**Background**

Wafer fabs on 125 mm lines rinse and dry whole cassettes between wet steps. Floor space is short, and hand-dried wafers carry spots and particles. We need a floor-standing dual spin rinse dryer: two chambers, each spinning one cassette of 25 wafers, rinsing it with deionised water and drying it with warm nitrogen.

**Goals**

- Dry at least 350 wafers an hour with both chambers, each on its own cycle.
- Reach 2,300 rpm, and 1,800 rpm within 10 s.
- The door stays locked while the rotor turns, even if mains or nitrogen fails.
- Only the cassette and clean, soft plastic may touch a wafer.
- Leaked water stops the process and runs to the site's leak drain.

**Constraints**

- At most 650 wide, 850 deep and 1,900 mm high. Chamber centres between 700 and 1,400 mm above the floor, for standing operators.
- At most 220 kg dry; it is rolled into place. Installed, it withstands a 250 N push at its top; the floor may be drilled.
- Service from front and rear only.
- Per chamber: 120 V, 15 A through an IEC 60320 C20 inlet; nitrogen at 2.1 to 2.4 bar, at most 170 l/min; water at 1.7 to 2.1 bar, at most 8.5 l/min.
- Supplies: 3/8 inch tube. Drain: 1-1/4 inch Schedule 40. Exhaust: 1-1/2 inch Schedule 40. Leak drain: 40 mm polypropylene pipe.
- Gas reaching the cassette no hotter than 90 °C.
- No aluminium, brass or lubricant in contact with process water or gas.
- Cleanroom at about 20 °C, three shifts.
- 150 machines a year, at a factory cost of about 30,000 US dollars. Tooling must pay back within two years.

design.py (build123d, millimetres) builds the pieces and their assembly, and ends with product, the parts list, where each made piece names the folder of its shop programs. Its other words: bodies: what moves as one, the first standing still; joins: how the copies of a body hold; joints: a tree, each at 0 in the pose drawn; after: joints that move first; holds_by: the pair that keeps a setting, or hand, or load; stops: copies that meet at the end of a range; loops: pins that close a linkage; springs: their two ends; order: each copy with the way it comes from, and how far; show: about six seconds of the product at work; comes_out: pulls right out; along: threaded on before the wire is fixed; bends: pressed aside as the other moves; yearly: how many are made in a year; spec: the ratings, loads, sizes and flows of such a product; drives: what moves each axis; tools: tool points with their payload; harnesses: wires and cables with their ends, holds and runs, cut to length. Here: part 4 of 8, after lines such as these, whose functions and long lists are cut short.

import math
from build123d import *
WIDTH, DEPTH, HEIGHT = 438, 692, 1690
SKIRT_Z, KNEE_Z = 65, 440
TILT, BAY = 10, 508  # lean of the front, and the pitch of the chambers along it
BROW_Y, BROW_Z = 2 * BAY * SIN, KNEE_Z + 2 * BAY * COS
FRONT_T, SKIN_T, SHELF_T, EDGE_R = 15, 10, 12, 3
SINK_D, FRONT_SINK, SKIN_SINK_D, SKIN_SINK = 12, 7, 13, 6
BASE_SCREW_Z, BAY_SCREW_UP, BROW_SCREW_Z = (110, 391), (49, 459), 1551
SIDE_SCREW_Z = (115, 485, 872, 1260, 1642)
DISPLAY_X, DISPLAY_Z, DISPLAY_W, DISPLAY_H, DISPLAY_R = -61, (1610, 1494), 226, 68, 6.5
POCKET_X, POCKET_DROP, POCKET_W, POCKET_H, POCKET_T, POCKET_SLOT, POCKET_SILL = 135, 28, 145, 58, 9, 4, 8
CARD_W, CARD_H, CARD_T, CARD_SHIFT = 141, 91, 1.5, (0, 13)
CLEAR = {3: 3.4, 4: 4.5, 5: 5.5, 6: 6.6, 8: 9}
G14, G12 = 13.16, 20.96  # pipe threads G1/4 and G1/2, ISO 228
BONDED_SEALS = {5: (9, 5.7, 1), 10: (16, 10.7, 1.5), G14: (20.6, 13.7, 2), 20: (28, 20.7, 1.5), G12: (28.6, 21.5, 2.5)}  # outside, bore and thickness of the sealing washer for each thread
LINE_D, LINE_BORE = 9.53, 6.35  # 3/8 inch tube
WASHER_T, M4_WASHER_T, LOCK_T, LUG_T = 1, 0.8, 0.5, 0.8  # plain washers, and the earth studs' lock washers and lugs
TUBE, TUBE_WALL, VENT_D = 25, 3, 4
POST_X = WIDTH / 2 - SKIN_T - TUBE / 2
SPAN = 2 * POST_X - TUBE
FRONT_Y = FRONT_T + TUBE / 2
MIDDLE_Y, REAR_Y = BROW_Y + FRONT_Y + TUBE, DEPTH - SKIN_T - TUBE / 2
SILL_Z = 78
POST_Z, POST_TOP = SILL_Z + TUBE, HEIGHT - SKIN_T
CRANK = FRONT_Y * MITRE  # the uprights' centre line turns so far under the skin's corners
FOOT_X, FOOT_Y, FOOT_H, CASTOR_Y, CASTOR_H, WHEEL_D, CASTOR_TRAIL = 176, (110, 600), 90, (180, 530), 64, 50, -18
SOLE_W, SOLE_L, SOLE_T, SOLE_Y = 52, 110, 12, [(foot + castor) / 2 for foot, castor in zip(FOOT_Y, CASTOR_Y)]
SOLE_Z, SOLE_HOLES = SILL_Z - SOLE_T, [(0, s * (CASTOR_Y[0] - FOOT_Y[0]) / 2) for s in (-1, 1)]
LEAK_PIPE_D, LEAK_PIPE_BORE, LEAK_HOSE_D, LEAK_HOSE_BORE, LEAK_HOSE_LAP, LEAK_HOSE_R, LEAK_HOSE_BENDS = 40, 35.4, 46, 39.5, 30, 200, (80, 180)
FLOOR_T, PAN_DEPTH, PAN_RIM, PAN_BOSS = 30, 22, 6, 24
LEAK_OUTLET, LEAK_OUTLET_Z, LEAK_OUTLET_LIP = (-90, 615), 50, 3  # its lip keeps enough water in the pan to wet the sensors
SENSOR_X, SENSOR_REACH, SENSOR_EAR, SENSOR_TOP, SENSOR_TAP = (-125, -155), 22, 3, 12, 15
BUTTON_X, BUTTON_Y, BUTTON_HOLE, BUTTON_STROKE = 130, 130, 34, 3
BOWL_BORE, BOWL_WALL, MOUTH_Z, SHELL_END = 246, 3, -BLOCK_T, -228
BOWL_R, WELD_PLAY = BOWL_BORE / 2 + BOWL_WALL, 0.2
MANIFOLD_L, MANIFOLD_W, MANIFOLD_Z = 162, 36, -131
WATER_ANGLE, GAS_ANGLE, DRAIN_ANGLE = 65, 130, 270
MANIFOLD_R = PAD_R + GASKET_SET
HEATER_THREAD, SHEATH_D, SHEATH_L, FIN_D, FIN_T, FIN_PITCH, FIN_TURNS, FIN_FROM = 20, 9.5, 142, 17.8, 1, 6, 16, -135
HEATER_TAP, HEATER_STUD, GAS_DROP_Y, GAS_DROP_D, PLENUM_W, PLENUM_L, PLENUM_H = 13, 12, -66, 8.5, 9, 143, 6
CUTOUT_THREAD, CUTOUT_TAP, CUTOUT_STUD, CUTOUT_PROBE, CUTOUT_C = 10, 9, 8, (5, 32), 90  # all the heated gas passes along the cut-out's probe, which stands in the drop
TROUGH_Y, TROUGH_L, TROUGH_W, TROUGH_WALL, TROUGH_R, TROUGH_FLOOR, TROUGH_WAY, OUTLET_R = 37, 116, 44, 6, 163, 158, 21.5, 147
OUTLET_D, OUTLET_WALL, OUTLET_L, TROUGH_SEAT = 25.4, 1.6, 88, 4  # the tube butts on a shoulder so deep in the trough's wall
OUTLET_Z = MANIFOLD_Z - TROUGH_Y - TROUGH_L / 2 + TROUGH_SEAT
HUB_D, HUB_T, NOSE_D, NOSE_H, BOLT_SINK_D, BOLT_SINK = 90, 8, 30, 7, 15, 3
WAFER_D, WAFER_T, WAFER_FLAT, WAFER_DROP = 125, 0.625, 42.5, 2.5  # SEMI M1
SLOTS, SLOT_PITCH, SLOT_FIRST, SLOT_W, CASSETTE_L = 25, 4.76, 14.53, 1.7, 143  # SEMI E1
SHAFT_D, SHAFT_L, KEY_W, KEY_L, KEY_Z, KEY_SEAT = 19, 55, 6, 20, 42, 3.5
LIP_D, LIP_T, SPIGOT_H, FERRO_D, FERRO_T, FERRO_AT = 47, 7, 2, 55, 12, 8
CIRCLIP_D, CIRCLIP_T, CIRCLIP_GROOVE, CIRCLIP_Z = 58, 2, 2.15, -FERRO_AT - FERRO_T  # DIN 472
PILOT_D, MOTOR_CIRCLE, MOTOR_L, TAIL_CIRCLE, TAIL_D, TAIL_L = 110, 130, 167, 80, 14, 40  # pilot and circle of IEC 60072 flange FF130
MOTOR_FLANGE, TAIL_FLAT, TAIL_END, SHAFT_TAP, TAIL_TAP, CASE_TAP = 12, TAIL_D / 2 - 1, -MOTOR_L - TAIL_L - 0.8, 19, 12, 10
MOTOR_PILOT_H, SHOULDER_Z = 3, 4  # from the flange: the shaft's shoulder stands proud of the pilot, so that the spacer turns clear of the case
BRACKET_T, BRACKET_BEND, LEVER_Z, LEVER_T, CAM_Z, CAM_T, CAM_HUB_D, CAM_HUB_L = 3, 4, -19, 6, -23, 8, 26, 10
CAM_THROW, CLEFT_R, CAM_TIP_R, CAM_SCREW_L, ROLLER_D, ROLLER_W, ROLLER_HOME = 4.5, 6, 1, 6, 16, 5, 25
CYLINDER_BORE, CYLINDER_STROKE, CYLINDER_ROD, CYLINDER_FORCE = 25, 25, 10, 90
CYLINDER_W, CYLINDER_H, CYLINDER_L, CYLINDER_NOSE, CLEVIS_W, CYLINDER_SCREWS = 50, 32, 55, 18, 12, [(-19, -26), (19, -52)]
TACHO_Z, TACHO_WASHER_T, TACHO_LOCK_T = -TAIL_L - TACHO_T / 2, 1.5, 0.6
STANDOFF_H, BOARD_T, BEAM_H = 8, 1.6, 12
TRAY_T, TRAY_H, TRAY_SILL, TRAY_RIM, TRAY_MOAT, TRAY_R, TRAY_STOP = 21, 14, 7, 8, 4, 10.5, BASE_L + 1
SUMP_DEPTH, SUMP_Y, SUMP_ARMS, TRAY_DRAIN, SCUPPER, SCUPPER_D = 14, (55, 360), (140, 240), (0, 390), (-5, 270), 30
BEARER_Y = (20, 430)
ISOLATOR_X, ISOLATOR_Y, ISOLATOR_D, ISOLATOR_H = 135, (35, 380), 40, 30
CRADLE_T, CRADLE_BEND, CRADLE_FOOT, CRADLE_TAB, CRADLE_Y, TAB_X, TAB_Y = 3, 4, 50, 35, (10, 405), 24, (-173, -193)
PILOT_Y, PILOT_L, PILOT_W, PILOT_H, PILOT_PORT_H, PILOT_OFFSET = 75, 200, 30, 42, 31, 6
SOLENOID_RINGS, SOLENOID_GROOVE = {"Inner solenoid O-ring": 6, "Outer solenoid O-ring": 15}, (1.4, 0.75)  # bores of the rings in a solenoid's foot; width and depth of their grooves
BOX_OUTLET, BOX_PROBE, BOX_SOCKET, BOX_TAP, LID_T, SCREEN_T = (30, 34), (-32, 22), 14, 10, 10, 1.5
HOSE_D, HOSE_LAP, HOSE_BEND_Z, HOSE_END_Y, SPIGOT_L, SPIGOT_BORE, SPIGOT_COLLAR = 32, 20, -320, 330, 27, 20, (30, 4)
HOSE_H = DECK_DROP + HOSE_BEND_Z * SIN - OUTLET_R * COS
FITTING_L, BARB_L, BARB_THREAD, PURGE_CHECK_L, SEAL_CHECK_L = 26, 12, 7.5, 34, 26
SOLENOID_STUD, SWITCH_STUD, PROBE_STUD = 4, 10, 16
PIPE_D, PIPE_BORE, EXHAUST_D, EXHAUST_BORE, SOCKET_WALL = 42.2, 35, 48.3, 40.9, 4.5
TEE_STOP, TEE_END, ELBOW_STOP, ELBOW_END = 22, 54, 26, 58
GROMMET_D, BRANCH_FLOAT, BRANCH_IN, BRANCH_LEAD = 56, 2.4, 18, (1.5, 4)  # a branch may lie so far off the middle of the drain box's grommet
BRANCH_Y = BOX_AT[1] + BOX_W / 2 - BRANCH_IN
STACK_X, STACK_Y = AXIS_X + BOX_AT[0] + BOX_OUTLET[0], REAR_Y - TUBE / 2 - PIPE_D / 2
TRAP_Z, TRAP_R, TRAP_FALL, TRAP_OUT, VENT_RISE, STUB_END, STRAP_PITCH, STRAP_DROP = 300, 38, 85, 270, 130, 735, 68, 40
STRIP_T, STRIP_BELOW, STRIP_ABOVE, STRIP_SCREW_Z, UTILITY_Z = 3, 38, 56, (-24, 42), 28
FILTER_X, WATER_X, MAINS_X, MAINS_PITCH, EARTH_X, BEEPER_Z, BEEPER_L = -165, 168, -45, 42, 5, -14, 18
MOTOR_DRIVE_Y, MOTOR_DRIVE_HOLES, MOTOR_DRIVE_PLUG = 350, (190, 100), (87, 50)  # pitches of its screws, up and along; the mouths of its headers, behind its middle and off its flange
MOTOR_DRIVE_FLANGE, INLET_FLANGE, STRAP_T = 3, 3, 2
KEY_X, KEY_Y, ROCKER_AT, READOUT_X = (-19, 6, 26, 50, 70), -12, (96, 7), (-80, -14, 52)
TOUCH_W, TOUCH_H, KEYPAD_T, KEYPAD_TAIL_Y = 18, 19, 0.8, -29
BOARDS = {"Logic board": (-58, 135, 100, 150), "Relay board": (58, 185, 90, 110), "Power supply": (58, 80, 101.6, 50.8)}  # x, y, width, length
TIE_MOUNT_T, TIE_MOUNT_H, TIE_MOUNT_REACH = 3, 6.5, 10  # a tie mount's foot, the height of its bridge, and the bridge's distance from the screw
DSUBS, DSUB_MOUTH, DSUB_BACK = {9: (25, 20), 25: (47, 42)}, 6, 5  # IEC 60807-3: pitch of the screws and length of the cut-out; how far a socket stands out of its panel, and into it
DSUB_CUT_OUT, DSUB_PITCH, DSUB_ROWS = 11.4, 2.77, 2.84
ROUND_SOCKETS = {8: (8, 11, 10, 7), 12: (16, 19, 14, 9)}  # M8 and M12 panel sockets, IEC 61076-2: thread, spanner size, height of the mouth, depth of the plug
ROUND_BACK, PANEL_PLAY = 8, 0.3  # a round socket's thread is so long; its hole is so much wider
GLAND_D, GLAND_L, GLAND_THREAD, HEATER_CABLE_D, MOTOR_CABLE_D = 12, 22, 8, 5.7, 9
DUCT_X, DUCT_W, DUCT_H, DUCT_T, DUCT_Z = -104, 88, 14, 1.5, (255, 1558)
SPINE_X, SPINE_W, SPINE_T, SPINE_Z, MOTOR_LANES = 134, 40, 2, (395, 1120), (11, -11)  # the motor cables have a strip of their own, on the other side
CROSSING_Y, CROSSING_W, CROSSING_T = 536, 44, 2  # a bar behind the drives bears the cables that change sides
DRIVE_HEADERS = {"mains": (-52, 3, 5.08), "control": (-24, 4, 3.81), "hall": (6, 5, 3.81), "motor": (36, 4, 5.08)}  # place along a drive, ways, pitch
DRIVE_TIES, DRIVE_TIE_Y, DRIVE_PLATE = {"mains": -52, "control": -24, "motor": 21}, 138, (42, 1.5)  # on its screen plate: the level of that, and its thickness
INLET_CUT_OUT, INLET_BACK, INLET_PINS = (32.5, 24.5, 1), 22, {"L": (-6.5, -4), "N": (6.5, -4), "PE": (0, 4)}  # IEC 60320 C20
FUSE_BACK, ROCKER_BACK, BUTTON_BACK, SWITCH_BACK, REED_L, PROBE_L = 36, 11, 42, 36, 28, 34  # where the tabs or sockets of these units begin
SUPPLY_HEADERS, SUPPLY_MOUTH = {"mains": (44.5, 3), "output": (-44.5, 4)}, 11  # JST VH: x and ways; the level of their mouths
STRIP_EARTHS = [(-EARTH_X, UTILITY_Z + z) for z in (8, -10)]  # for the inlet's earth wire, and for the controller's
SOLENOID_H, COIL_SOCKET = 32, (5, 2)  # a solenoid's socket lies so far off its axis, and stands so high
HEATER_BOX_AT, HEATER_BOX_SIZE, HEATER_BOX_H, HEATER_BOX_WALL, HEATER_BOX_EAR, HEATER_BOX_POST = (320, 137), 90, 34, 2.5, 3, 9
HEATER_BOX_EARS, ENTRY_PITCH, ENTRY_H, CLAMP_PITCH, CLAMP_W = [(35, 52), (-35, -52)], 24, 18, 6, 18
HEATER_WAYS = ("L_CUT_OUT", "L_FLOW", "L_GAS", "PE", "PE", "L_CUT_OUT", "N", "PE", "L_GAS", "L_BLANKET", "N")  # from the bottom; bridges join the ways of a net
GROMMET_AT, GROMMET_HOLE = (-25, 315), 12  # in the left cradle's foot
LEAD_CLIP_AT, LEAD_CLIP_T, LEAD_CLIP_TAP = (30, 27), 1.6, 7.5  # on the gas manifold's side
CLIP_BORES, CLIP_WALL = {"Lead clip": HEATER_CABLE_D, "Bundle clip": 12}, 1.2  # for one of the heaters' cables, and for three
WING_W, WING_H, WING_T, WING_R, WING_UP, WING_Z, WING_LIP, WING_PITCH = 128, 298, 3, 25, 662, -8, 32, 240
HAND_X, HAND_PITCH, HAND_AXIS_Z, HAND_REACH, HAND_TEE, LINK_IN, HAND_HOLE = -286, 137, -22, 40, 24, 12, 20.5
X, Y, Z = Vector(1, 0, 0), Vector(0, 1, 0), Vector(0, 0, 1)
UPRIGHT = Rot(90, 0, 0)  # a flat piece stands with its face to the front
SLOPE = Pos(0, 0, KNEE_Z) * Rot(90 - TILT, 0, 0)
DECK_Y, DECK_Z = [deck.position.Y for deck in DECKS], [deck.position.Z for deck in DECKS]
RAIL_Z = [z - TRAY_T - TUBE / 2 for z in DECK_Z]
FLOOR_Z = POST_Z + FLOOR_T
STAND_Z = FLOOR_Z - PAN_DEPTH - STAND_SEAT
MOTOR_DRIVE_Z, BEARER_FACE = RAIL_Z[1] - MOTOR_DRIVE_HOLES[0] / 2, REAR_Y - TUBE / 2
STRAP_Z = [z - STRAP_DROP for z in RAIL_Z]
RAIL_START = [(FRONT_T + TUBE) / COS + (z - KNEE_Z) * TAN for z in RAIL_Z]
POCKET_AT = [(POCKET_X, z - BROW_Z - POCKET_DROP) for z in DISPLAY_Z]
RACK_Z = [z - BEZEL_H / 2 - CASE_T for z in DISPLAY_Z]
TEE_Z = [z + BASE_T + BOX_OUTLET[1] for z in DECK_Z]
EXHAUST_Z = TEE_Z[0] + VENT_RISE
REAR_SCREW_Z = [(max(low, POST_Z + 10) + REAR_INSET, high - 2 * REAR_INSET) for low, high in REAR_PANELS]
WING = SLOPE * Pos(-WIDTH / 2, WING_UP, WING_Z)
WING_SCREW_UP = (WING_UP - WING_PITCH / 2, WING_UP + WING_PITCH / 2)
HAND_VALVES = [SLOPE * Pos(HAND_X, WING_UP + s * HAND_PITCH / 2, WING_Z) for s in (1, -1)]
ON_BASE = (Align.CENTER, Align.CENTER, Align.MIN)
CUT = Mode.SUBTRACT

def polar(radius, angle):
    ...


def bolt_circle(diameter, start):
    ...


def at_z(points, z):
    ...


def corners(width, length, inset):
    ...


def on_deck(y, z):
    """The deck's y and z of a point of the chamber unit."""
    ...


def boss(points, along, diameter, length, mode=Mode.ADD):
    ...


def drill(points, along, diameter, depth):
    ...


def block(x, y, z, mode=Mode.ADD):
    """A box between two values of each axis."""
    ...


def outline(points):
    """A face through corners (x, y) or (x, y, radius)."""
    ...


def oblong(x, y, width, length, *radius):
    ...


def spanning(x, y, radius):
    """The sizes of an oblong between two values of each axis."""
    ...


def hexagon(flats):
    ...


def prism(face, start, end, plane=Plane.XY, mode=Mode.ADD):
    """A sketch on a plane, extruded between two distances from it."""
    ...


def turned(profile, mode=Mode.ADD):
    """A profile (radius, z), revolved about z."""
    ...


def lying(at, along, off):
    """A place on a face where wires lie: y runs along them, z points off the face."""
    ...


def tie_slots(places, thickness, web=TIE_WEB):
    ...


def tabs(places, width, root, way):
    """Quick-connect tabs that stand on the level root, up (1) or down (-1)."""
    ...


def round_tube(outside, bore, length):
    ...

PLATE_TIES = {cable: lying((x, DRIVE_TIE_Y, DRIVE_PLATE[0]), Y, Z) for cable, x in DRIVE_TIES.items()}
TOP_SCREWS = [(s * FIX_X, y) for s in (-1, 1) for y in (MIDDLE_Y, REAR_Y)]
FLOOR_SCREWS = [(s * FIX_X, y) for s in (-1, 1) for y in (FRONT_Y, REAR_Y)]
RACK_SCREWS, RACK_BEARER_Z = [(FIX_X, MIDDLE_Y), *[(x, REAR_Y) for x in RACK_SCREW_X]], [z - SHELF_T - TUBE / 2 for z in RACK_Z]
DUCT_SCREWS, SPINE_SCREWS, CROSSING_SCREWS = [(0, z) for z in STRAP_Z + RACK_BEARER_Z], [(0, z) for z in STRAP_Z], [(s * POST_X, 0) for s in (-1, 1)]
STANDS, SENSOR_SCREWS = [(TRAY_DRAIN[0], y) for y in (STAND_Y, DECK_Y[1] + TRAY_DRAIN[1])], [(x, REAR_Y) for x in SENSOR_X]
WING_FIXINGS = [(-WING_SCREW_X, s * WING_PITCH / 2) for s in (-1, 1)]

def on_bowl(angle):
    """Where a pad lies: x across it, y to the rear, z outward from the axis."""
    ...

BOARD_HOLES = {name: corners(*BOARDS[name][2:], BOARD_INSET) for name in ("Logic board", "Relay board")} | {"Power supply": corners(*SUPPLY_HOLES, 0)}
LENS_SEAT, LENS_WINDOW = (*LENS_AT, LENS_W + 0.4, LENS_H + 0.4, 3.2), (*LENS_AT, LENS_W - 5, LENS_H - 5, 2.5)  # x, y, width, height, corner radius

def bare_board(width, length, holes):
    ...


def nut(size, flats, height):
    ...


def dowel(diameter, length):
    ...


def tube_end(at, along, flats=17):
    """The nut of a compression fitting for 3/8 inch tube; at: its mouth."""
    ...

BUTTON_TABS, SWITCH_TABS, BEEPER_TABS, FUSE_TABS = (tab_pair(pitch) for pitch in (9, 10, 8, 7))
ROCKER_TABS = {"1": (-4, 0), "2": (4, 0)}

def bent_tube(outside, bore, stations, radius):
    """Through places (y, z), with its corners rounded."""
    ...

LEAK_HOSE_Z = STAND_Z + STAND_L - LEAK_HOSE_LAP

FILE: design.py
def make_leak_sensor():  # origin at its screw on the pan's rim; its tip hangs 1 over the pan's floor
    with BuildPart() as p:
        prism(oblong(0, -SENSOR_REACH / 2, 20, SENSOR_REACH + 20, 6), 0, SENSOR_EAR)
        boss([(0, -SENSOR_REACH, SENSOR_TOP)], -Z, 16, SENSOR_TOP + PAN_DEPTH - 1)
        drill([(0, 0)], Z, CLEAR[4], SENSOR_EAR)
    return p.part


def make_drain_grommet():  # z = 0 on the drain box; its funnel and long lip follow the pipe
    seat, pipe = GROMMET_D / 2, PIPE_D / 2
    with BuildPart() as p:
        turned([(seat - 3, 2), (seat + 3, 2), (seat + 3, 0), (seat + 0.3, 0), (seat + 0.3, -BOX_SOCKET), (seat - 2, -BOX_SOCKET), (seat - 2, -2), (pipe + 1.4, -10.5), (pipe - 0.4, -10)])
    return p.part


def make_bulkhead_union():  # z = 0 on the inside of its plate, +z outward
    with BuildPart() as p:
        boss([(0, 0, -FITTING_L)], Z, 13, 2 * FITTING_L)
        boss([(0, 0)], Z, 16, 10)
        prism(hexagon(21), 0, -6)
        tube_end((0, 0, -FITTING_L), -Z)
        tube_end((0, 0, FITTING_L), Z, 13.5)
        drill([(0, 0, -FITTING_L)], Z, LINE_BORE, 2 * FITTING_L)
    return p.part


FILTER_L = 84


def make_nitrogen_filter():
    with BuildPart() as p:
        turned([(0, FITTING_L), (6.5, FITTING_L), (6.5, 10), (8, 10), (8, 0), (16, 0, 2), (16, -66, 4), (6.5, -66), (6.5, -FILTER_L), (0, -FILTER_L)])
        tube_end((0, 0, -FILTER_L), -Z)
        tube_end((0, 0, FITTING_L), Z, 13.5)
        drill([(0, 0, -FILTER_L)], Z, LINE_BORE, FILTER_L + FITTING_L)
    return p.part


def make_lock_nut():
    return nut(16, 20, 5)


def make_mains_inlet():  # IEC 60320 C20
    with BuildPart() as p:
        prism(oblong(0, 0, 52, 30, 6), 0, INLET_FLANGE)
        prism(oblong(0, 0, 32, 24, 1), 0, -INLET_BACK)
        prism(oblong(0, 0, 29, 21, 3), INLET_FLANGE, -17, mode=CUT)
        for pin, (x, y) in INLET_PINS.items():  # the earth pin leads
            block((x - 2.4, x + 2.4), (y - 1, y + 1), (1 if pin == "PE" else -3, -17))
        tabs(INLET_PINS, 6.3, -INLET_BACK, -1)
        drill([(s * MAINS_PITCH / 2, 0) for s in (-1, 1)], Z, CLEAR[3], INLET_FLANGE)
    return p.part


def make_earth_lock_washer():
    return round_tube(8, 4.3, LOCK_T)


def make_beeper():  # z = 0 on its panel
    with BuildPart() as p:
        turned([(0, -BEEPER_L), (10, -BEEPER_L), (10, -12), (11, -12), (11, 0), (14.5, 0), (14.5, 8, 2), (2, 8), (2, 2), (0, 2)])
        tabs(BEEPER_TABS, 2.8, -BEEPER_L, -1)
    return p.part


def make_tie_mount():  # origin at its screw; the wires run along y over its bridge
    with BuildPart() as p:
        prism(oblong(*spanning((-5, TIE_MOUNT_REACH + 5), (-5, 5), 2)), 0, TIE_MOUNT_T)
        prism(oblong(TIE_MOUNT_REACH, 0, 6, 10), 0, TIE_MOUNT_H)
        prism(oblong(TIE_MOUNT_REACH, 0, 11, 5), TIE_MOUNT_T - 1, TIE_MOUNT_H - 2, mode=CUT)
        drill([(0, 0)], Z, CLEAR[4], TIE_MOUNT_T)
    return p.part


CLIP_AXES = {name: (bore / 2 + 6, 0, bore / 2 + CLIP_WALL) for name, bore in CLIP_BORES.items()}


def p_clip(name):  # with its lining; origin at its screw
    x, _, z = CLIP_AXES[name]
    with BuildPart() as p:
        prism(oblong(*spanning((-5, x), (-5, 5), 2)), 0, LEAD_CLIP_T)
        boss([(x, -5, z)], Y, 2 * z, 10)
        drill([(x, -5, z)], Y, CLIP_BORES[name], 10)
        drill([(0, 0)], Z, CLEAR[4], LEAD_CLIP_T)
    return p.part


def make_cable_grommet():  # z = 0 under the cradle's foot
    hole, rim, barb, top = GROMMET_HOLE / 2, GROMMET_HOLE / 2 + 2.5, GROMMET_HOLE / 2 + 0.8, CRADLE_T + 2
    with BuildPart() as p:
        turned([(4, -2.5), (hole - 0.5, -2.5), (barb, -0.5), (barb, 0), (hole, 0), (hole, CRADLE_T), (rim, CRADLE_T), (rim, top, 1), (4, top, 1)])
    return p.part


def dsub_socket(ways):  # z = 0 on its panel; its screws go into its jack posts from behind
    (pitch, length), posts = DSUBS[ways], [(s * DSUBS[ways][0] / 2, 0) for s in (-1, 1)]
    with BuildPart() as p:
        prism(oblong(0, 0, pitch + 6, 12.5, 1), 0, 1)
        prism(oblong(0, 0, length - 3, 8.4, 2), 0, DSUB_MOUTH)
        prism(oblong(0, 0, length - 1, DSUB_CUT_OUT - 1, 2), 0, -DSUB_BACK)
        boss(posts, Z, 5, DSUB_MOUTH)
        drill(posts, Z, 3, DSUB_MOUTH)
    return p.part


def m12_pins(mouth):
    boss(at_z(bolt_circle(5, 45), mouth - 1), -Z, 1.5, ROUND_SOCKETS[12][3])


def round_socket(size, male=False):  # z = 0 on its panel
    thread_d, flats, mouth, depth = ROUND_SOCKETS[size]
    with BuildPart() as p:
        boss([(0, 0)], -Z, thread_d, ROUND_BACK)
        prism(hexagon(flats), 0, mouth - depth)
        boss([(0, 0)], Z, size + 2, mouth)
        drill([(0, 0, mouth)], -Z, size, depth)
        if male:
            m12_pins(mouth)
        else:
            boss([(0, 0, mouth)], -Z, size - 3.5, depth)
    return p.part


def make_socket_nut():
    return nut(8, 11, 3)

def make_motor_drive():  # z = 0 on its flange; its heat sink faces the front and its terminals the rear
    rear, level = MOTOR_DRIVE_PLUG
    with BuildPart() as p:
        prism(oblong(0, 0, MOTOR_DRIVE_HOLES[0] + 16, 150, 3), 0, MOTOR_DRIVE_FLANGE)
        block((-85, 85), (-45, 75), (MOTOR_DRIVE_FLANGE, 90))
        with Locations(*[(0, -60, MOTOR_DRIVE_FLANGE + 8.5 * n) for n in range(1, 11)]):
            Box(170, 30, 2, align=ON_BASE)
        block((-70, 70), (75, rear), (level - 15, level + 15))
        for x, ways, pitch in DRIVE_HEADERS.values():
            prism(oblong(x, level, ways * pitch + 1, 9), 8 - rear, -rear, Plane.XZ, CUT)
            boss([(x + (n - (ways - 1) / 2) * pitch, rear - 8, level) for n in range(ways)], Y, 1, 7)
        prism(oblong(*spanning((-65, 50), (80, DRIVE_TIE_Y + 10), 4)), DRIVE_PLATE[0], DRIVE_PLATE[0] - DRIVE_PLATE[1])
        tie_slots(PLATE_TIES.values(), DRIVE_PLATE[1])
        drill(corners(*MOTOR_DRIVE_HOLES, 0), Z, CLEAR[5], MOTOR_DRIVE_FLANGE)
    return p.part


MOTOR_BOX, MOTOR_SOCKET = (82, 36 - MOTOR_L), 14  # the face and middle of its terminal box; the M17 socket stands so far out of it


def make_motor_case():  # z = 0 on its flange
    with BuildPart() as p:
        prism(oblong(0, 0, 116, 116, 10), 0, -MOTOR_FLANGE)
        turned([(0, MOTOR_PILOT_H), (PILOT_D / 2 - 0.02, MOTOR_PILOT_H), (PILOT_D / 2 - 0.02, -1), (53, -1), (53, -MOTOR_L, 3), (0, -MOTOR_L)])
        block((48, MOTOR_BOX[0]), (-17, 17), (MOTOR_BOX[1] - 20, MOTOR_BOX[1] + 20))
        boss([(MOTOR_BOX[0], 0, MOTOR_BOX[1])], X, 17, MOTOR_SOCKET)
        drill([(MOTOR_BOX[0] + MOTOR_SOCKET, 0, MOTOR_BOX[1])], -X, 14, 10)
        boss([(MOTOR_BOX[0], y, MOTOR_BOX[1] + z) for y, z in [(0, 0), *bolt_circle(9, 0), *bolt_circle(9, 45)]], X, 1.5, MOTOR_SOCKET - 1)
        turned([(0, MOTOR_PILOT_H), (12.55, MOTOR_PILOT_H), (12.55, -25), (25.5, -25), (25.5, 25 - MOTOR_L), (TAIL_D / 2 + 0.05, 25 - MOTOR_L), (TAIL_D / 2 + 0.05, -MOTOR_L), (0, -MOTOR_L)], CUT)
        drill(bolt_circle(MOTOR_CIRCLE, 45), -Z, CLEAR[8], MOTOR_FLANGE)
        drill(at_z(bolt_circle(TAIL_CIRCLE, 45), -MOTOR_L), Z, 5, CASE_TAP)
    return p.part


def key_shape():
    return oblong(0, KEY_Z, KEY_W, KEY_L, KEY_W / 2 - 0.01)


def make_motor_shaft():
    with BuildPart() as p:
        turned([(0, SHAFT_L), (SHAFT_D / 2 - 1, SHAFT_L), (SHAFT_D / 2 - 0.01, SHAFT_L - 1), (SHAFT_D / 2 - 0.01, SHOULDER_Z), (12.5, SHOULDER_Z), (12.5, -25.05), (25, -25.05), (25, 25.05 - MOTOR_L),
                (TAIL_D / 2 - 0.01, 25.05 - MOTOR_L), (TAIL_D / 2 - 0.01, TAIL_END), (0, TAIL_END)])
        prism(key_shape(), KEY_SEAT - SHAFT_D / 2, -SHAFT_D, Plane.XZ, CUT)
        block((TAIL_FLAT, TAIL_D), (-5, 5), (TAIL_END, -MOTOR_L - 5), CUT)
        drill([(0, 0, SHAFT_L)], -Z, 8, SHAFT_TAP)
        drill([(0, 0, TAIL_END)], Z, 5, TAIL_TAP)
    return p.part


def make_shaft_key():  # DIN 6885 A
    with BuildPart() as p:
        prism(Pos(0, -KEY_Z) * key_shape(), 0, -KEY_W, Plane.XZ)
    return p.part


def make_bowl_seal():  # its face is flat and open to the bowl, so that it drains
    r, case = NOSE_D / 2, LIP_D / 2
    with BuildPart() as p:
        turned([(r, 1.5), (r + 1, 1.5), (r + 1, 0, 1), (case, 0), (case, -LIP_T), (r + 3, -LIP_T), (r + 3, -1), (r, -1, 1.5)])
    return p.part


def make_fluid_seal():
    return round_tube(FERRO_D + 0.06, NOSE_D + 0.3, FERRO_T)


def make_seal_circlip():
    with BuildPart() as p:
        boss([(0, 0)], Z, CIRCLIP_D, CIRCLIP_T)
        drill([(0, 1)], Z, CIRCLIP_D - 8, CIRCLIP_T)
        eyes = [polar(CIRCLIP_D / 2 - 4.5, 90 + s * 20) for s in (-1, 1)]
        boss(eyes, Z, 7, CIRCLIP_T)
        drill(eyes, Z, 2.5, CIRCLIP_T)
        block((-6, 6), (0, CIRCLIP_D), (0, CIRCLIP_T), CUT)
    return p.part


def make_isolator():
    with BuildPart() as p:
        r = ISOLATOR_D / 2
        turned([(0, -9), (4, -9), (4, 0), (r, 0), (r, ISOLATOR_H), (4, ISOLATOR_H), (4, ISOLATOR_H - 10), (0, ISOLATOR_H - 10)])
    return p.part


BLANKET_L, BLANKET_ARC, THERMOSTAT_ANGLE, BLANKET_LEAD = 152, 89, 16, (36, BOWL_R + 6)  # angle and radius at which its cable leaves the rear edge


def make_blanket_heater():
    with BuildPart() as p:
        revolve(Rot(0, 0, -BLANKET_ARC / 2) * (Plane.XZ * oblong(BOWL_R + 1, 0, 2, BLANKET_L)), Axis.Z, BLANKET_ARC)
        for s in (-1, 1):
            prism(oblong(0, 0, 20, 40, 6), BOWL_R + 1, BOWL_R + 14, Plane.YZ.rotated((0, 0, s * THERMOSTAT_ANGLE)))
        prism(oblong(0, 10 - BLANKET_L / 2, 14, 20, 3), BOWL_R + 1, BLANKET_LEAD[1] + 4, Plane.YZ.rotated((0, 0, BLANKET_LEAD[0])))
    return p.part


HEATER_HEAD, CUTOUT_LEAD, SWITCH_LEAD = 16, (0, 11, 8), (19, 0, 44)  # where the cables leave the gas heater, its cut-out and its pressure switch


def make_cartridge_heater():
    r, plug = SHEATH_D / 2, HEATER_THREAD / 2
    section = Plane.XZ * outline([(r - 1, -FIN_T / 2), (FIN_D / 2, -FIN_T / 2), (FIN_D / 2, FIN_T / 2), (r - 1, FIN_T / 2)])
    fin_turn = sweep(section, Helix(FIN_PITCH, FIN_PITCH, r), is_frenet=True)
    with BuildPart() as p:
        turned([(0, -SHEATH_L), (r, -SHEATH_L), (r, -HEATER_STUD), (plug, -HEATER_STUD), (plug, 1), (r, 1), (r, HEATER_HEAD), (0, HEATER_HEAD)])
        prism(hexagon(27), 0, 6)
        add([Pos(0, 0, FIN_FROM + n * FIN_PITCH) * fin_turn for n in range(FIN_TURNS)])
    return p.part


def make_heater_cutout():  # its cable is potted in its head
    with BuildPart() as p:
        boss([(0, 0)], -Z, *CUTOUT_PROBE)
        boss([(0, 0)], -Z, CUTOUT_THREAD, CUTOUT_STUD)
        prism(hexagon(14), 0, 5)
        boss([(0, 0)], Z, 13, 12)
        boss([CUTOUT_LEAD], -Y, 7, CUTOUT_LEAD[1])
    return p.part


def make_pressure_switch():
    with BuildPart() as p:
        turned([(0, -SWITCH_STUD), (G14 / 2, -SWITCH_STUD), (G14 / 2, 6), (12, 6), (12, SWITCH_BACK, 3), (0, SWITCH_BACK)])
        prism(hexagon(19), 0, 6)
        tabs(SWITCH_TABS, 6.3, SWITCH_BACK, 1)
    return p.part


def make_heater_pressure_switch():  # a sealed plug covers its tabs and earths it
    with BuildPart() as p:
        add(make_pressure_switch())
        prism(oblong(0, 0, 22, 22, 3), SWITCH_BACK - 1, 52)
        boss([SWITCH_LEAD], -X, 10, 10)
    return p.part


def solenoid(stud):
    with BuildPart() as p:
        turned([(0, -stud), (2.5, -stud), (2.5, 0), (10, 0), (10, 8), (11, 8), (11, SOLENOID_H, 2), (0, SOLENOID_H)])
        prism(oblong(0, -COIL_SOCKET[0], 10, 8, 1), SOLENOID_H - 2, SOLENOID_H + COIL_SOCKET[1])
        prism(oblong(0, -COIL_SOCKET[0], 8, 6), SOLENOID_H + COIL_SOCKET[1], SOLENOID_H + COIL_SOCKET[1] - 6, mode=CUT)
    return p.part


def make_solenoid_valve():  # gas comes up its stud, and returns by the ring channel between the two O-rings
    width, depth = SOLENOID_GROOVE
    with BuildPart() as p:
        add(solenoid(SOLENOID_STUD))
        for inner in (*[bore / 2 for bore in SOLENOID_RINGS.values()], PILOT_OFFSET - width / 2):
            turned([(inner, 0), (inner + width, 0), (inner + width, depth), (inner, depth)], CUT)
    return p.part


def make_vent_solenoid():
    return solenoid(BARB_THREAD)


def make_resistivity_probe():
    with BuildPart() as p:
        turned([(0, -60), (6, -60), (6, -PROBE_STUD), (G12 / 2, -PROBE_STUD), (G12 / 2, 8), (10, 8), (10, PROBE_L - 11, 2), (6, PROBE_L - 11), (6, PROBE_L), (0, PROBE_L)])
        prism(hexagon(27), 0, 8)
        drill([(0, 0, PROBE_L)], -Z, 9.5, ROUND_SOCKETS[12][3])
        m12_pins(PROBE_L)
    return p.part


CLAMP_Y = [(n - (len(HEATER_WAYS) - 1) / 2) * CLAMP_PITCH for n in range(len(HEATER_WAYS))]
HEATER_LID_SCREWS, HEATER_LID_TAP = corners(HEATER_BOX_SIZE, HEATER_BOX_SIZE, HEATER_BOX_POST / 2 + 1), 8
# From the bottom up, in front: cut-out, gas heater, blanket; behind: pressure switch, earth wire, and the socket
ENTRIES = [lying((s * HEATER_BOX_SIZE / 2, n * ENTRY_PITCH, ENTRY_H), Y, X * s) for s in (1, -1) for n in (-1, 0, 1)]


def make_heater_box():  # with its row of terminals
    size, wall, height = HEATER_BOX_SIZE, HEATER_BOX_WALL, HEATER_BOX_H
    with BuildPart() as p:
        prism(oblong(0, 0, size, size, 5), 0, height)
        prism(oblong(0, 0, size - 2 * wall, size - 2 * wall, 5 - wall), wall, height, mode=CUT)
        boss(HEATER_LID_SCREWS, Z, HEATER_BOX_POST, height)
        drill(at_z(HEATER_LID_SCREWS, height), -Z, 3, HEATER_LID_TAP)
        for x, y in HEATER_BOX_EARS:
            prism(oblong(x, y - math.copysign(1.5, y), 12, 15, 3), 0, HEATER_BOX_EAR)
        drill(HEATER_BOX_EARS, Z, CLEAR[4], HEATER_BOX_EAR)
        prism(oblong(0, 0, CLAMP_W, len(CLAMP_Y) * CLAMP_PITCH + 2), wall, ENTRY_H + 6)
        for s in (-1, 1):
            drill([(s * CLAMP_W / 2, y, ENTRY_H) for y in CLAMP_Y], X * -s, 3.5, 7)
        for entry, hole in zip(ENTRIES, [GLAND_D] * 5 + [ROUND_SOCKETS[12][0]]):
            drill([entry.position], -Plane(entry).z_dir, hole + PANEL_PLAY, wall)
    return p.part


def make_heater_box_lid():
    with BuildPart() as p:
        prism(oblong(0, 0, HEATER_BOX_SIZE, HEATER_BOX_SIZE, 5), 0, HEATER_BOX_WALL)
        drill(HEATER_LID_SCREWS, Z, CLEAR[3], HEATER_BOX_WALL)
    return p.part


def make_cylinder_body():  # origin at the clevis pin with the piston in
    top = -CYLINDER_NOSE
    with BuildPart() as p:
        prism(oblong(0, 0, CYLINDER_W, CYLINDER_H, 1), CYLINDER_NOSE, CYLINDER_NOSE + CYLINDER_L, Plane.XZ)
        boss([(0, top - CYLINDER_L, 0)], -Y, 3.6, BARB_L)
        drill([(0, top, 0)], -Y, CYLINDER_ROD + 0.06, 15)
        drill([(0, top - 14, 0)], -Y, CYLINDER_BORE, CYLINDER_STROKE + 8)
        drill(at_z(CYLINDER_SCREWS, CYLINDER_H / 2), -Z, CLEAR[4], CYLINDER_H)
    return p.part


def make_cylinder_rod():
    half = CLEVIS_W / 2
    with BuildPart() as p:
        block((-half, half), (-15, half), (-half, half))
        block((-half, half), (-10, half), (-LEVER_T / 2 - 0.3, LEVER_T / 2 + 0.3), CUT)
        boss([(0, -15, 0)], -Y, CYLINDER_ROD, CYLINDER_NOSE + CYLINDER_STROKE)
        boss([(0, -CYLINDER_NOSE - 14 - CYLINDER_STROKE, 0)], -Y, CYLINDER_BORE - 0.06, 8)
        drill([(0, 0, -half)], Z, 4, CLEVIS_W)
    return p.part


def make_clevis_pin():
    return dowel(4, CLEVIS_W)


def make_follower_roller():
    return round_tube(ROLLER_D, 5, ROLLER_W)


def make_bolt_seal():  # keeps water out of the drive
    return round_tube(14, 8.3, WASHER_T)


def make_bonded_seal(size):
    return round_tube(*BONDED_SEALS[size])


def make_disc_washer():
    return round_tube(20, 5.3, TACHO_WASHER_T)


def make_disc_lock_washer():
    return round_tube(10, 5.3, TACHO_LOCK_T)


def make_light_barrier():
    with BuildPart() as p:
        block((-2.5, 2.5), (-7, 7), (0, BEAM_H + 2.5))
        block((-2.5, 2.5), (-2.5, 2.5), (2.5, BEAM_H + 2.5), CUT)
    return p.part


HOSE_PATH = [on_deck(-OUTLET_R, OUTLET_Z - OUTLET_L + HOSE_LAP), on_deck(-OUTLET_R, HOSE_BEND_Z), (HOSE_END_Y, HOSE_H)]


def make_drain_hose():  # in the deck's coordinates
    return bent_tube(HOSE_D, OUTLET_D, HOSE_PATH, 100)


def worm_clip(hose):
    with BuildPart() as p:
        boss([(0, 0, -4.5)], Z, hose + 1.6, 9)
        boss([(hose / 2 + 3.5, -9, 0)], Y, 8, 18)
        drill([(0, 0, -4.5)], Z, hose, 9)
    return p.part


def make_hose_clamp():
    return worm_clip(HOSE_D)


def make_leak_hose_clamp():
    return worm_clip(LEAK_HOSE_D)


def pipe_socket(at, along, pipe, depth):
    boss([Vector(at) - along * 3], along, pipe + 2 * SOCKET_WALL, depth + 3)
    drill([at], along, pipe + 0.1, depth)


def make_pipe_tee():  # its branch points to -y
    with BuildPart() as p:
        boss([(0, 0, -TEE_END)], Z, PIPE_D + 2 * SOCKET_WALL, 2 * TEE_END)
        boss([(0, 0)], -Y, PIPE_D + 2 * SOCKET_WALL - 0.4, TEE_END)
        for way in (Z, -Z, -Y):
            drill([way * TEE_STOP], way, PIPE_D + 0.1, TEE_END)
        drill([(0, 0, -TEE_END)], Z, PIPE_BORE + 1, 2 * TEE_END)
        drill([(0, 0)], -Y, PIPE_BORE, TEE_END)
    return p.part


def swept_fitting(path, start, end):
    """A moulded pipe fitting along a path, with a socket for the given pipe at each end."""
    ring = Plane(path @ 0, z_dir=path % 0)
    with BuildPart() as p:
        sweep(ring * Face(Wire.make_circle(PIPE_D / 2 + 1)), path)
        pipe_socket(path @ 0, -(path % 0), start, TEE_END - TEE_STOP)
        pipe_socket(path @ 1, path % 1, end, ELBOW_END - ELBOW_STOP)
        sweep(ring * Face(Wire.make_circle(PIPE_BORE / 2)), path, mode=CUT)
    return p.part


def make_exhaust_elbow():
    return swept_fitting(Wire([Edge.make_tangent_arc((0, 0, -ELBOW_STOP), Z, (0, ELBOW_STOP, 0))]), PIPE_D, EXHAUST_D)


def make_drain_trap():
    low, crown = -TRAP_FALL, TRAP_OUT - TRAP_Z
    path = Wire([Edge.make_line((0, 0, 0), (0, 0, low)), Edge.make_tangent_arc((0, 0, low), -Z, (-2 * TRAP_R, 0, low)), Edge.make_line((-2 * TRAP_R, 0, low), (-2 * TRAP_R, 0, crown - TRAP_R)),
                 Edge.make_tangent_arc((-2 * TRAP_R, 0, crown - TRAP_R), Z, (-2 * TRAP_R, TRAP_R, crown))])
    return swept_fitting(path, PIPE_D, PIPE_D)


def make_pipe_strap():
    r = PIPE_D / 2
    with BuildPart() as p:
        block((-STRAP_PITCH / 2 - 8, STRAP_PITCH / 2 + 8), (r - STRAP_T, r), (-9, 9))
        for radius, mode in ((r + STRAP_T, Mode.ADD), (r, CUT)):
            boss([(0, 0, -9)], Z, 2 * radius, 18, mode)
            block((-radius, radius), (0, r), (-9, 9), mode)
        block((-r, r), (r, 2 * r), (-9, 9), CUT)
        drill([(s * STRAP_PITCH / 2, r, 0) for s in (-1, 1)], -Y, CLEAR[5], 2)
    return p.part


def make_keypad():
    """It covers the bezel's face; the keys are embossed as one and two pairs."""
    with BuildPart() as p:
        prism(oblong(0, 0, DISPLAY_W - 1, DISPLAY_H - 1, DISPLAY_R), 0, KEYPAD_T)
        for opening in (LENS_WINDOW, (*ROCKER_AT, 16, 22, 0.5)):
            prism(oblong(*opening), 0, KEYPAD_T, mode=CUT)
        for keys in (KEY_X[:1], KEY_X[1:3], KEY_X[3:]):
            prism(oblong((keys[0] + keys[-1]) / 2, KEY_Y, keys[-1] - keys[0] + TOUCH_W, TOUCH_H, 4), KEYPAD_T, 2 * KEYPAD_T)
    return p.part


def make_power_switch():
    with BuildPart() as p:
        prism(oblong(0, 0, 19, 12.7, 1), 0, -ROCKER_BACK)
        tabs(ROCKER_TABS, 4.8, -ROCKER_BACK, -1)
        block((-10.5, 10.5), (-7.5, 7.5), (0, 2))
        prism(outline([(-8.3, 2), (8.3, 2), (8.3, 5.1), (0, 3.1), (-8.3, 3.1)]), -5, 5, Plane.XZ)
        for s in (-1, 1):
            prism(outline([(s * 9.4, -2), (s * 10.1, -2), (s * 9.4, -7)]), -3, 3, Plane.XZ)
    return p.part


def make_readout():
    with BuildPart() as p:
        block((-24, 24), (-8.5, 8.5), (0, 7))
    return p.part


def make_power_supply():
    with BuildPart() as p:
        add(bare_board(*BOARDS["Power supply"][2:], BOARD_HOLES["Power supply"]))
        block((-12, 16), (-14, 14), (BOARD_T, 26))
        boss([(-26, 6, BOARD_T)], Z, 18, 24)
        boss([(28, y, BOARD_T) for y in (-12, 0, 12)], Z, 10, 18)
        block((-36, 30), (20, 23), (BOARD_T, 27))
        for x, ways in SUPPLY_HEADERS.values():
            prism(oblong(x, 0, 10.5, 3.96 * ways + 2), BOARD_T, SUPPLY_MOUTH)
            prism(oblong(x, 0, 8.7, 3.96 * ways + 0.2), SUPPLY_MOUTH, SUPPLY_MOUTH - 7, mode=CUT)
    return p.part


def cable_gland(bore):  # M12, as tightened on its cable
    with BuildPart() as p:
        turned([(0, -GLAND_THREAD), (GLAND_D / 2, -GLAND_THREAD), (GLAND_D / 2, 5.5), (8.4, 5.5), (8.4, 16), (GLAND_D / 2, GLAND_L), (0, GLAND_L)])
        prism(hexagon(15), 0, 3.5)
        drill([(0, 0, -GLAND_THREAD)], Z, bore, GLAND_L + GLAND_THREAD)
    return p.part


def make_gland_nut():
    return nut(GLAND_D, 17, 4)


def make_fuse_holder():
    with BuildPart() as p:
        turned([(0, -FUSE_BACK), (5, -FUSE_BACK), (5, -10), (6, -10), (6, 0), (7.5, 0), (7.5, 9, 1), (0, 9)])
        tabs(FUSE_TABS, 4.8, -FUSE_BACK, -1)
    return p.part


def make_fuse_nut():
    return nut(12, 15, 3)


# ---- The work: a cassette of wafers, origin on their axis at the H-bar end
SLOT_Z = [SLOT_FIRST + k * SLOT_PITCH for k in range(SLOTS)]


def make_cassette():
    bottom, seat = WAFER_D / 2 + 1, WAFER_D / math.sqrt(2)  # the slots' floors touch the wafer at 45 degrees
    wall = [(56, 42), (76, 42), (76, 37), (67.5, 37), (67.5, -27), (43, -51.5), (43, -74), (38, -74), (38, -40), (56, -22)]
    slot = [(bottom, 43), (bottom, 22), (68, 22), (68, -12), (bottom, -12), (bottom, bottom - seat), (30, 30 - seat)]
    with BuildPart() as p:
        for s in (-1, 1):
            prism(outline([(s * x, y) for x, y in wall]), 0, CASSETTE_L)
        block((-56, 56), (-22, -6), (0, 5))
        prism(outline([(-56, 25), (-56, -22), (-38, -40), (-38, -62), (38, -62), (38, -40), (56, -22), (56, 25)]), CASSETTE_L - 4, CASSETTE_L)
        room = outline(slot + [(-x, y) for x, y in reversed(slot)])
        extrude([Pos(0, 0, z - SLOT_W / 2) * room for z in SLOT_Z], SLOT_W, dir=Z, mode=CUT)
    return p.part


def make_wafer():
    with BuildPart() as p:
        boss([(0, 0)], Z, WAFER_D, WAFER_T)
        block((-WAFER_FLAT, WAFER_FLAT), (math.sqrt(WAFER_D**2 - WAFER_FLAT**2) / 2, WAFER_D), (0, WAFER_T), CUT)
    return p.part


# ---- Where the copies stand
def facing(points, way):
    """Places whose z points the given way."""
    return [Location(Plane(Vector(p), z_dir=way)) for p in points]


def laid(origin, x_dir, z_dir):
    return Location(Plane(origin, x_dir=x_dir, z_dir=z_dir))


def on_top(points, z=0):
    return [Pos(x, y, z) for x, y in points]


def behind(points, z=0):
    return [Pos(x, y, z) * FLIP for x, y in points]


def within(frames, places):
    return [frame * place for frame in frames for place in places]


def dsub_screws(socket, ways, panel):
    return within([socket], behind([(s * DSUBS[ways][0] / 2, 0) for s in (-1, 1)], -panel))


HERE, FLIP, REARWARD, SIDES = Location(), Rot(0, 180, 0), Rot(-90, 0, 0), (-1, 1)
SILL_MIDDLE, TOP_MIDDLE, TRAYS = SILL_Z + TUBE / 2, POST_TOP - TUBE / 2, [Pos(0, y, z) for y, z in zip(DECK_Y, DECK_Z)]
CROSS_TUBES = ([(FRONT_Y, SILL_MIDDLE), (REAR_Y, SILL_MIDDLE)] + [(y + BEARER_Y[0], z) for y, z in zip(DECK_Y, RAIL_Z)]
               + [(MIDDLE_Y, z) for z in RACK_BEARER_Z] + [(y, TOP_MIDDLE) for y in (MIDDLE_Y, REAR_Y)])
BASE_FACE, BAY_FACES, BROW_FACE = Pos(0, 0, SKIRT_Z) * UPRIGHT, [SLOPE * Pos(0, up) for up in (BAY, 0)], Pos(0, BROW_Y, BROW_Z) * UPRIGHT
RIGHT_FACE, LEFT_FACE, REAR_FACE = laid((WIDTH / 2, 0, 0), Y, X), laid((-WIDTH / 2, 0, 0), -Y, -X), laid((0, DEPTH, 0), -X, Y)
BASE_HOLES = within([BASE_FACE], on_top([(s * POST_X, z - SKIRT_Z) for s in SIDES for z in BASE_SCREW_Z]))
BAY_HOLES = within(BAY_FACES, on_top([(s * POST_X, up) for s in SIDES for up in BAY_SCREW_UP]))
BROW_HOLES = within([BROW_FACE], on_top([(s * POST_X, BROW_SCREW_Z - BROW_Z) for s in SIDES]))
POCKETS = within([BROW_FACE], on_top(POCKET_AT))
CASTORS = on_top([(s * FOOT_X, y) for s in SIDES for y in CASTOR_Y], SOLE_Z)
FEET = [(s * FOOT_X, y) for s in SIDES for y in FOOT_Y]
MOTOR_DRIVES = [laid((s * SPAN / 2, MOTOR_DRIVE_Y, MOTOR_DRIVE_Z), Z * s, X * -s) for s in (1, -1)]
DUCT, SPINE = (Pos(x, BEARER_FACE) * UPRIGHT for x in (DUCT_X, SPINE_X))

CROSSING = Pos(0, CROSSING_Y, RAIL_Z[1] - MOTOR_DRIVE_HOLES[0] + TUBE / 2)
BRANCHES = [Pos(STACK_X, y + BRANCH_Y, z) * REARWARD for y, z in zip(DECK_Y, TEE_Z)]
STRIPS = [REAR_FACE * Pos(0, z, -SKIN_T) for z in DECK_Z]
NITROGEN_TEE = SLOPE * Pos(HAND_X, WING_UP, WING_Z + HAND_AXIS_Z)
SKINS = ("Side", "Top", "Rear")

IN_CABINET = {
    "Bottom rail": [Pos(s * POST_X, FRONT_T, SILL_MIDDLE) * REARWARD for s in SIDES],
    "Middle post": on_top([(s * POST_X, MIDDLE_Y) for s in SIDES], POST_Z),
    "Rear post": on_top([(s * POST_X, REAR_Y) for s in SIDES], POST_Z),
    "Base upright": on_top([(s * POST_X, FRONT_Y) for s in SIDES], POST_Z),
    "Sloped upright": [Pos(s * POST_X, FRONT_Y, KNEE_Z - CRANK) * Rot(-TILT, 0, 0) for s in SIDES],
    "Top upright": on_top([(s * POST_X, BROW_Y + FRONT_Y) for s in SIDES], BROW_Z - CRANK),
    "Side rail": [Pos(s * POST_X, MIDDLE_Y + TUBE / 2, z) * REARWARD for s in SIDES for z in (RAIL_Z[0], TOP_MIDDLE)],
    "Drive rail": [Pos(s * POST_X, MIDDLE_Y + TUBE / 2, z) * REARWARD for s in SIDES for z in (RAIL_Z[1], RAIL_Z[1] - MOTOR_DRIVE_HOLES[0])],
    "Upper front rail": [Pos(s * POST_X, RAIL_START[0], RAIL_Z[0]) * REARWARD for s in SIDES],
    "Lower front rail": [Pos(s * POST_X, RAIL_START[1], RAIL_Z[1]) * REARWARD for s in SIDES],
    "Cross tube": [laid((-SPAN / 2, y, z), Y, X) for y, z in CROSS_TUBES],
    "Rear bearer": [laid((-SPAN / 2, y + BEARER_Y[1], z), Y, X) for y, z in zip(DECK_Y, RAIL_Z)],
    "Stack bearer": [laid((-SPAN / 2, REAR_Y, z), Z, X) for z in STRAP_Z],
    "Rack bearer": [laid((-SPAN / 2, REAR_Y, z), Y, X) for z in RACK_BEARER_Z],
    "Foot plate": on_top([(s * FOOT_X, SOLE_Y[0]) for s in SIDES], SOLE_Z),
    "Anchor plate": on_top([(s * FOOT_X, SOLE_Y[1]) for s in SIDES], SOLE_Z),
    "Levelling foot": on_top(FEET),
    "Foot nut": behind(FEET, SOLE_Z),
    "Castor fork": CASTORS,
    "Castor wheel": within(CASTORS, facing([(0, CASTOR_TRAIL, WHEEL_D / 2 - CASTOR_H)], X)),
    "Floor": [Pos(0, 0, FLOOR_Z)],
    "Floor screw": on_top(FLOOR_SCREWS, FLOOR_Z),
    "Shelf": TRAYS,
    "Controller shelf": [Pos(0, 0, z) for z in RACK_Z],
    "Shelf screw": [at for z in RACK_Z for at in on_top(RACK_SCREWS, z)],
    "Motor drive": MOTOR_DRIVES,
    "Motor drive screw": within(MOTOR_DRIVES, on_top(corners(*MOTOR_DRIVE_HOLES, 0), MOTOR_DRIVE_FLANGE)),
    "Cable channel": [DUCT],
    "Channel screw": within([DUCT], on_top(DUCT_SCREWS, DUCT_T)),
    "Crossing bar": [CROSSING],
    "Crossing screw": within([CROSSING], on_top(CROSSING_SCREWS, CROSSING_T)),
    "Cable spine": [SPINE],
    "Spine screw": within([SPINE], on_top(SPINE_SCREWS, SPINE_T)),
    "Base panel": [BASE_FACE],
    "Chamber panel": BAY_FACES,
    "Controller panel": [BROW_FACE],
    "Right panel": [RIGHT_FACE],
    "Left panel": [LEFT_FACE],
    "Top panel": [Pos(0, 0, HEIGHT)],
    "Rear base panel": [REAR_FACE],
    "Rear lower panel": [REAR_FACE],
    "Rear upper panel": [REAR_FACE],
    "Front screw": within(BASE_HOLES + BROW_HOLES, [Pos(0, 0, -FRONT_SINK)]),
    "Chamber panel screw": within(BAY_HOLES, [Pos(0, 0, -FRONT_SINK)]),
    "Screw cap": BASE_HOLES[:2] + BROW_HOLES[:1] + BAY_HOLES[4:6],
    "Side washer": [at for s in SIDES for at in facing([(s * (WIDTH / 2 - SKIN_SINK), y, z) for y in (MIDDLE_Y, REAR_Y) for z in SIDE_SCREW_Z], X * s)],
    "Top washer": on_top(TOP_SCREWS, HEIGHT - SKIN_SINK),
    "Rear washer": facing([(s * POST_X, DEPTH - SKIN_SINK, z) for pair in REAR_SCREW_Z for z in pair for s in SIDES], Y),
    "Card pocket": POCKETS,
    "Status card": [at * Pos(shift, POCKET_SILL) for at, shift in zip(POCKETS, CARD_SHIFT)],
    "Valve plate": [WING],
    "Valve plate screw": within([WING], on_top(WING_FIXINGS)),
    "Valve plate nut": within([WING], behind(WING_FIXINGS, -2 * WING_T)),
    "Valve bracket": [WING],
    "Valve bracket screw": within([SLOPE], facing([(-WIDTH / 2 - WING_T, up, -FRONT_Y) for up in WING_SCREW_UP], -X)),
    "Hand valve body": HAND_VALVES,
    "Hand valve plug": HAND_VALVES,
    "Valve handle": HAND_VALVES,
    "Valve nut": HAND_VALVES,
    "Valve link": [NITROGEN_TEE * Rot(s * 90, 0, 0) * Pos(0, 0, HAND_TEE - LINK_IN) for s in SIDES],
    "Nitrogen tee": [NITROGEN_TEE],
    "Pipe tee": [Pos(STACK_X, STACK_Y, z) for z in TEE_Z],
    "Upper branch pipe": BRANCHES[:1],
    "Lower branch pipe": BRANCHES[1:],
    "Tray drain": within(TRAYS, behind([TRAY_DRAIN], -SUMP_DEPTH)),
    "Upper leak hose": on_top(STANDS[:1], LEAK_HOSE_Z),
    "Lower leak hose": on_top(STANDS[1:], LEAK_HOSE_Z),
    "Leak hose clamp": within(TRAYS, on_top([TRAY_DRAIN], -TRAY_T - 2 * LEAK_HOSE_LAP / 3)),
    "Hose stand": on_top(STANDS, STAND_Z),
    "Stand hose clamp": on_top(STANDS, LEAK_HOSE_Z + LEAK_HOSE_LAP / 3),
    "Leak outlet": on_top([LEAK_OUTLET], LEAK_OUTLET_Z),
    "Leak sensor": on_top(SENSOR_SCREWS, FLOOR_Z),
    "Leak sensor screw": on_top(SENSOR_SCREWS, FLOOR_Z + SENSOR_EAR),
    "Riser pipe": [Pos(STACK_X, STACK_Y, TEE_Z[1] + TEE_STOP)],
    "Tail pipe": [Pos(STACK_X, STACK_Y, TRAP_Z)],
    "Drain trap": [Pos(STACK_X, STACK_Y, TRAP_Z)],
    "Drain stub": [Pos(STACK_X - 2 * TRAP_R, STACK_Y + TRAP_R, TRAP_OUT) * REARWARD],
    "Vent pipe": [Pos(STACK_X, STACK_Y, TEE_Z[0] + TEE_STOP)],
    "Exhaust elbow": [Pos(STACK_X, STACK_Y, EXHAUST_Z)],
    "Exhaust stub": [Pos(STACK_X, STACK_Y + ELBOW_STOP, EXHAUST_Z) * REARWARD],
    "Pipe strap": [Pos(STACK_X, STACK_Y, z) for z in STRAP_Z],
    "Strap screw": facing([(STACK_X + s * STRAP_PITCH / 2, BEARER_FACE - STRAP_T, z) for z in STRAP_Z for s in SIDES], -Y),
}
IN_CABINET |= {f"{skin} screw": within(IN_CABINET[f"{skin} washer"], [Pos(0, 0, WASHER_T)]) for skin in SKINS}

ON_STRIP = {
    "Utility strip": [HERE],
    "Strip screw": on_top([(s * POST_X, z) for s in SIDES for z in STRIP_SCREW_Z], STRIP_T),
    "Nitrogen filter": [Pos(-FILTER_X, UTILITY_Z)],
    "Bulkhead union": [Pos(-WATER_X, UTILITY_Z)],
    "Bulkhead nut": on_top([(-FILTER_X, UTILITY_Z), (-WATER_X, UTILITY_Z)], STRIP_T),
    "Mains inlet": [Pos(-MAINS_X, UTILITY_Z, STRIP_T)],
    "Inlet screw": on_top([(s * MAINS_PITCH / 2 - MAINS_X, UTILITY_Z) for s in SIDES], STRIP_T + INLET_FLANGE),
    "Earth stud": behind(STRIP_EARTHS, STRIP_T),
    "Earth lock washer": behind(STRIP_EARTHS),
    "Earth nut": behind(STRIP_EARTHS, -LOCK_T - LUG_T),
    "Beeper": [Pos(-MAINS_X, BEEPER_Z, STRIP_T)],
    "Beeper nut": behind([(-MAINS_X, BEEPER_Z)]),
}

WATER_PAD, GAS_PAD = on_bowl(WATER_ANGLE), on_bowl(GAS_ANGLE)
WATER_BAR, GAS_BAR = within([WATER_PAD, GAS_PAD], [Pos(0, 0, MANIFOLD_R)])
LEAD_CLIP = GAS_BAR * lying((-MANIFOLD_W / 2, *LEAD_CLIP_AT), Y, -X)
BUTTONS = on_top([(BUTTON_X, BUTTON_Y), (BUTTON_X, -BUTTON_Y)], MOUTH_Z)
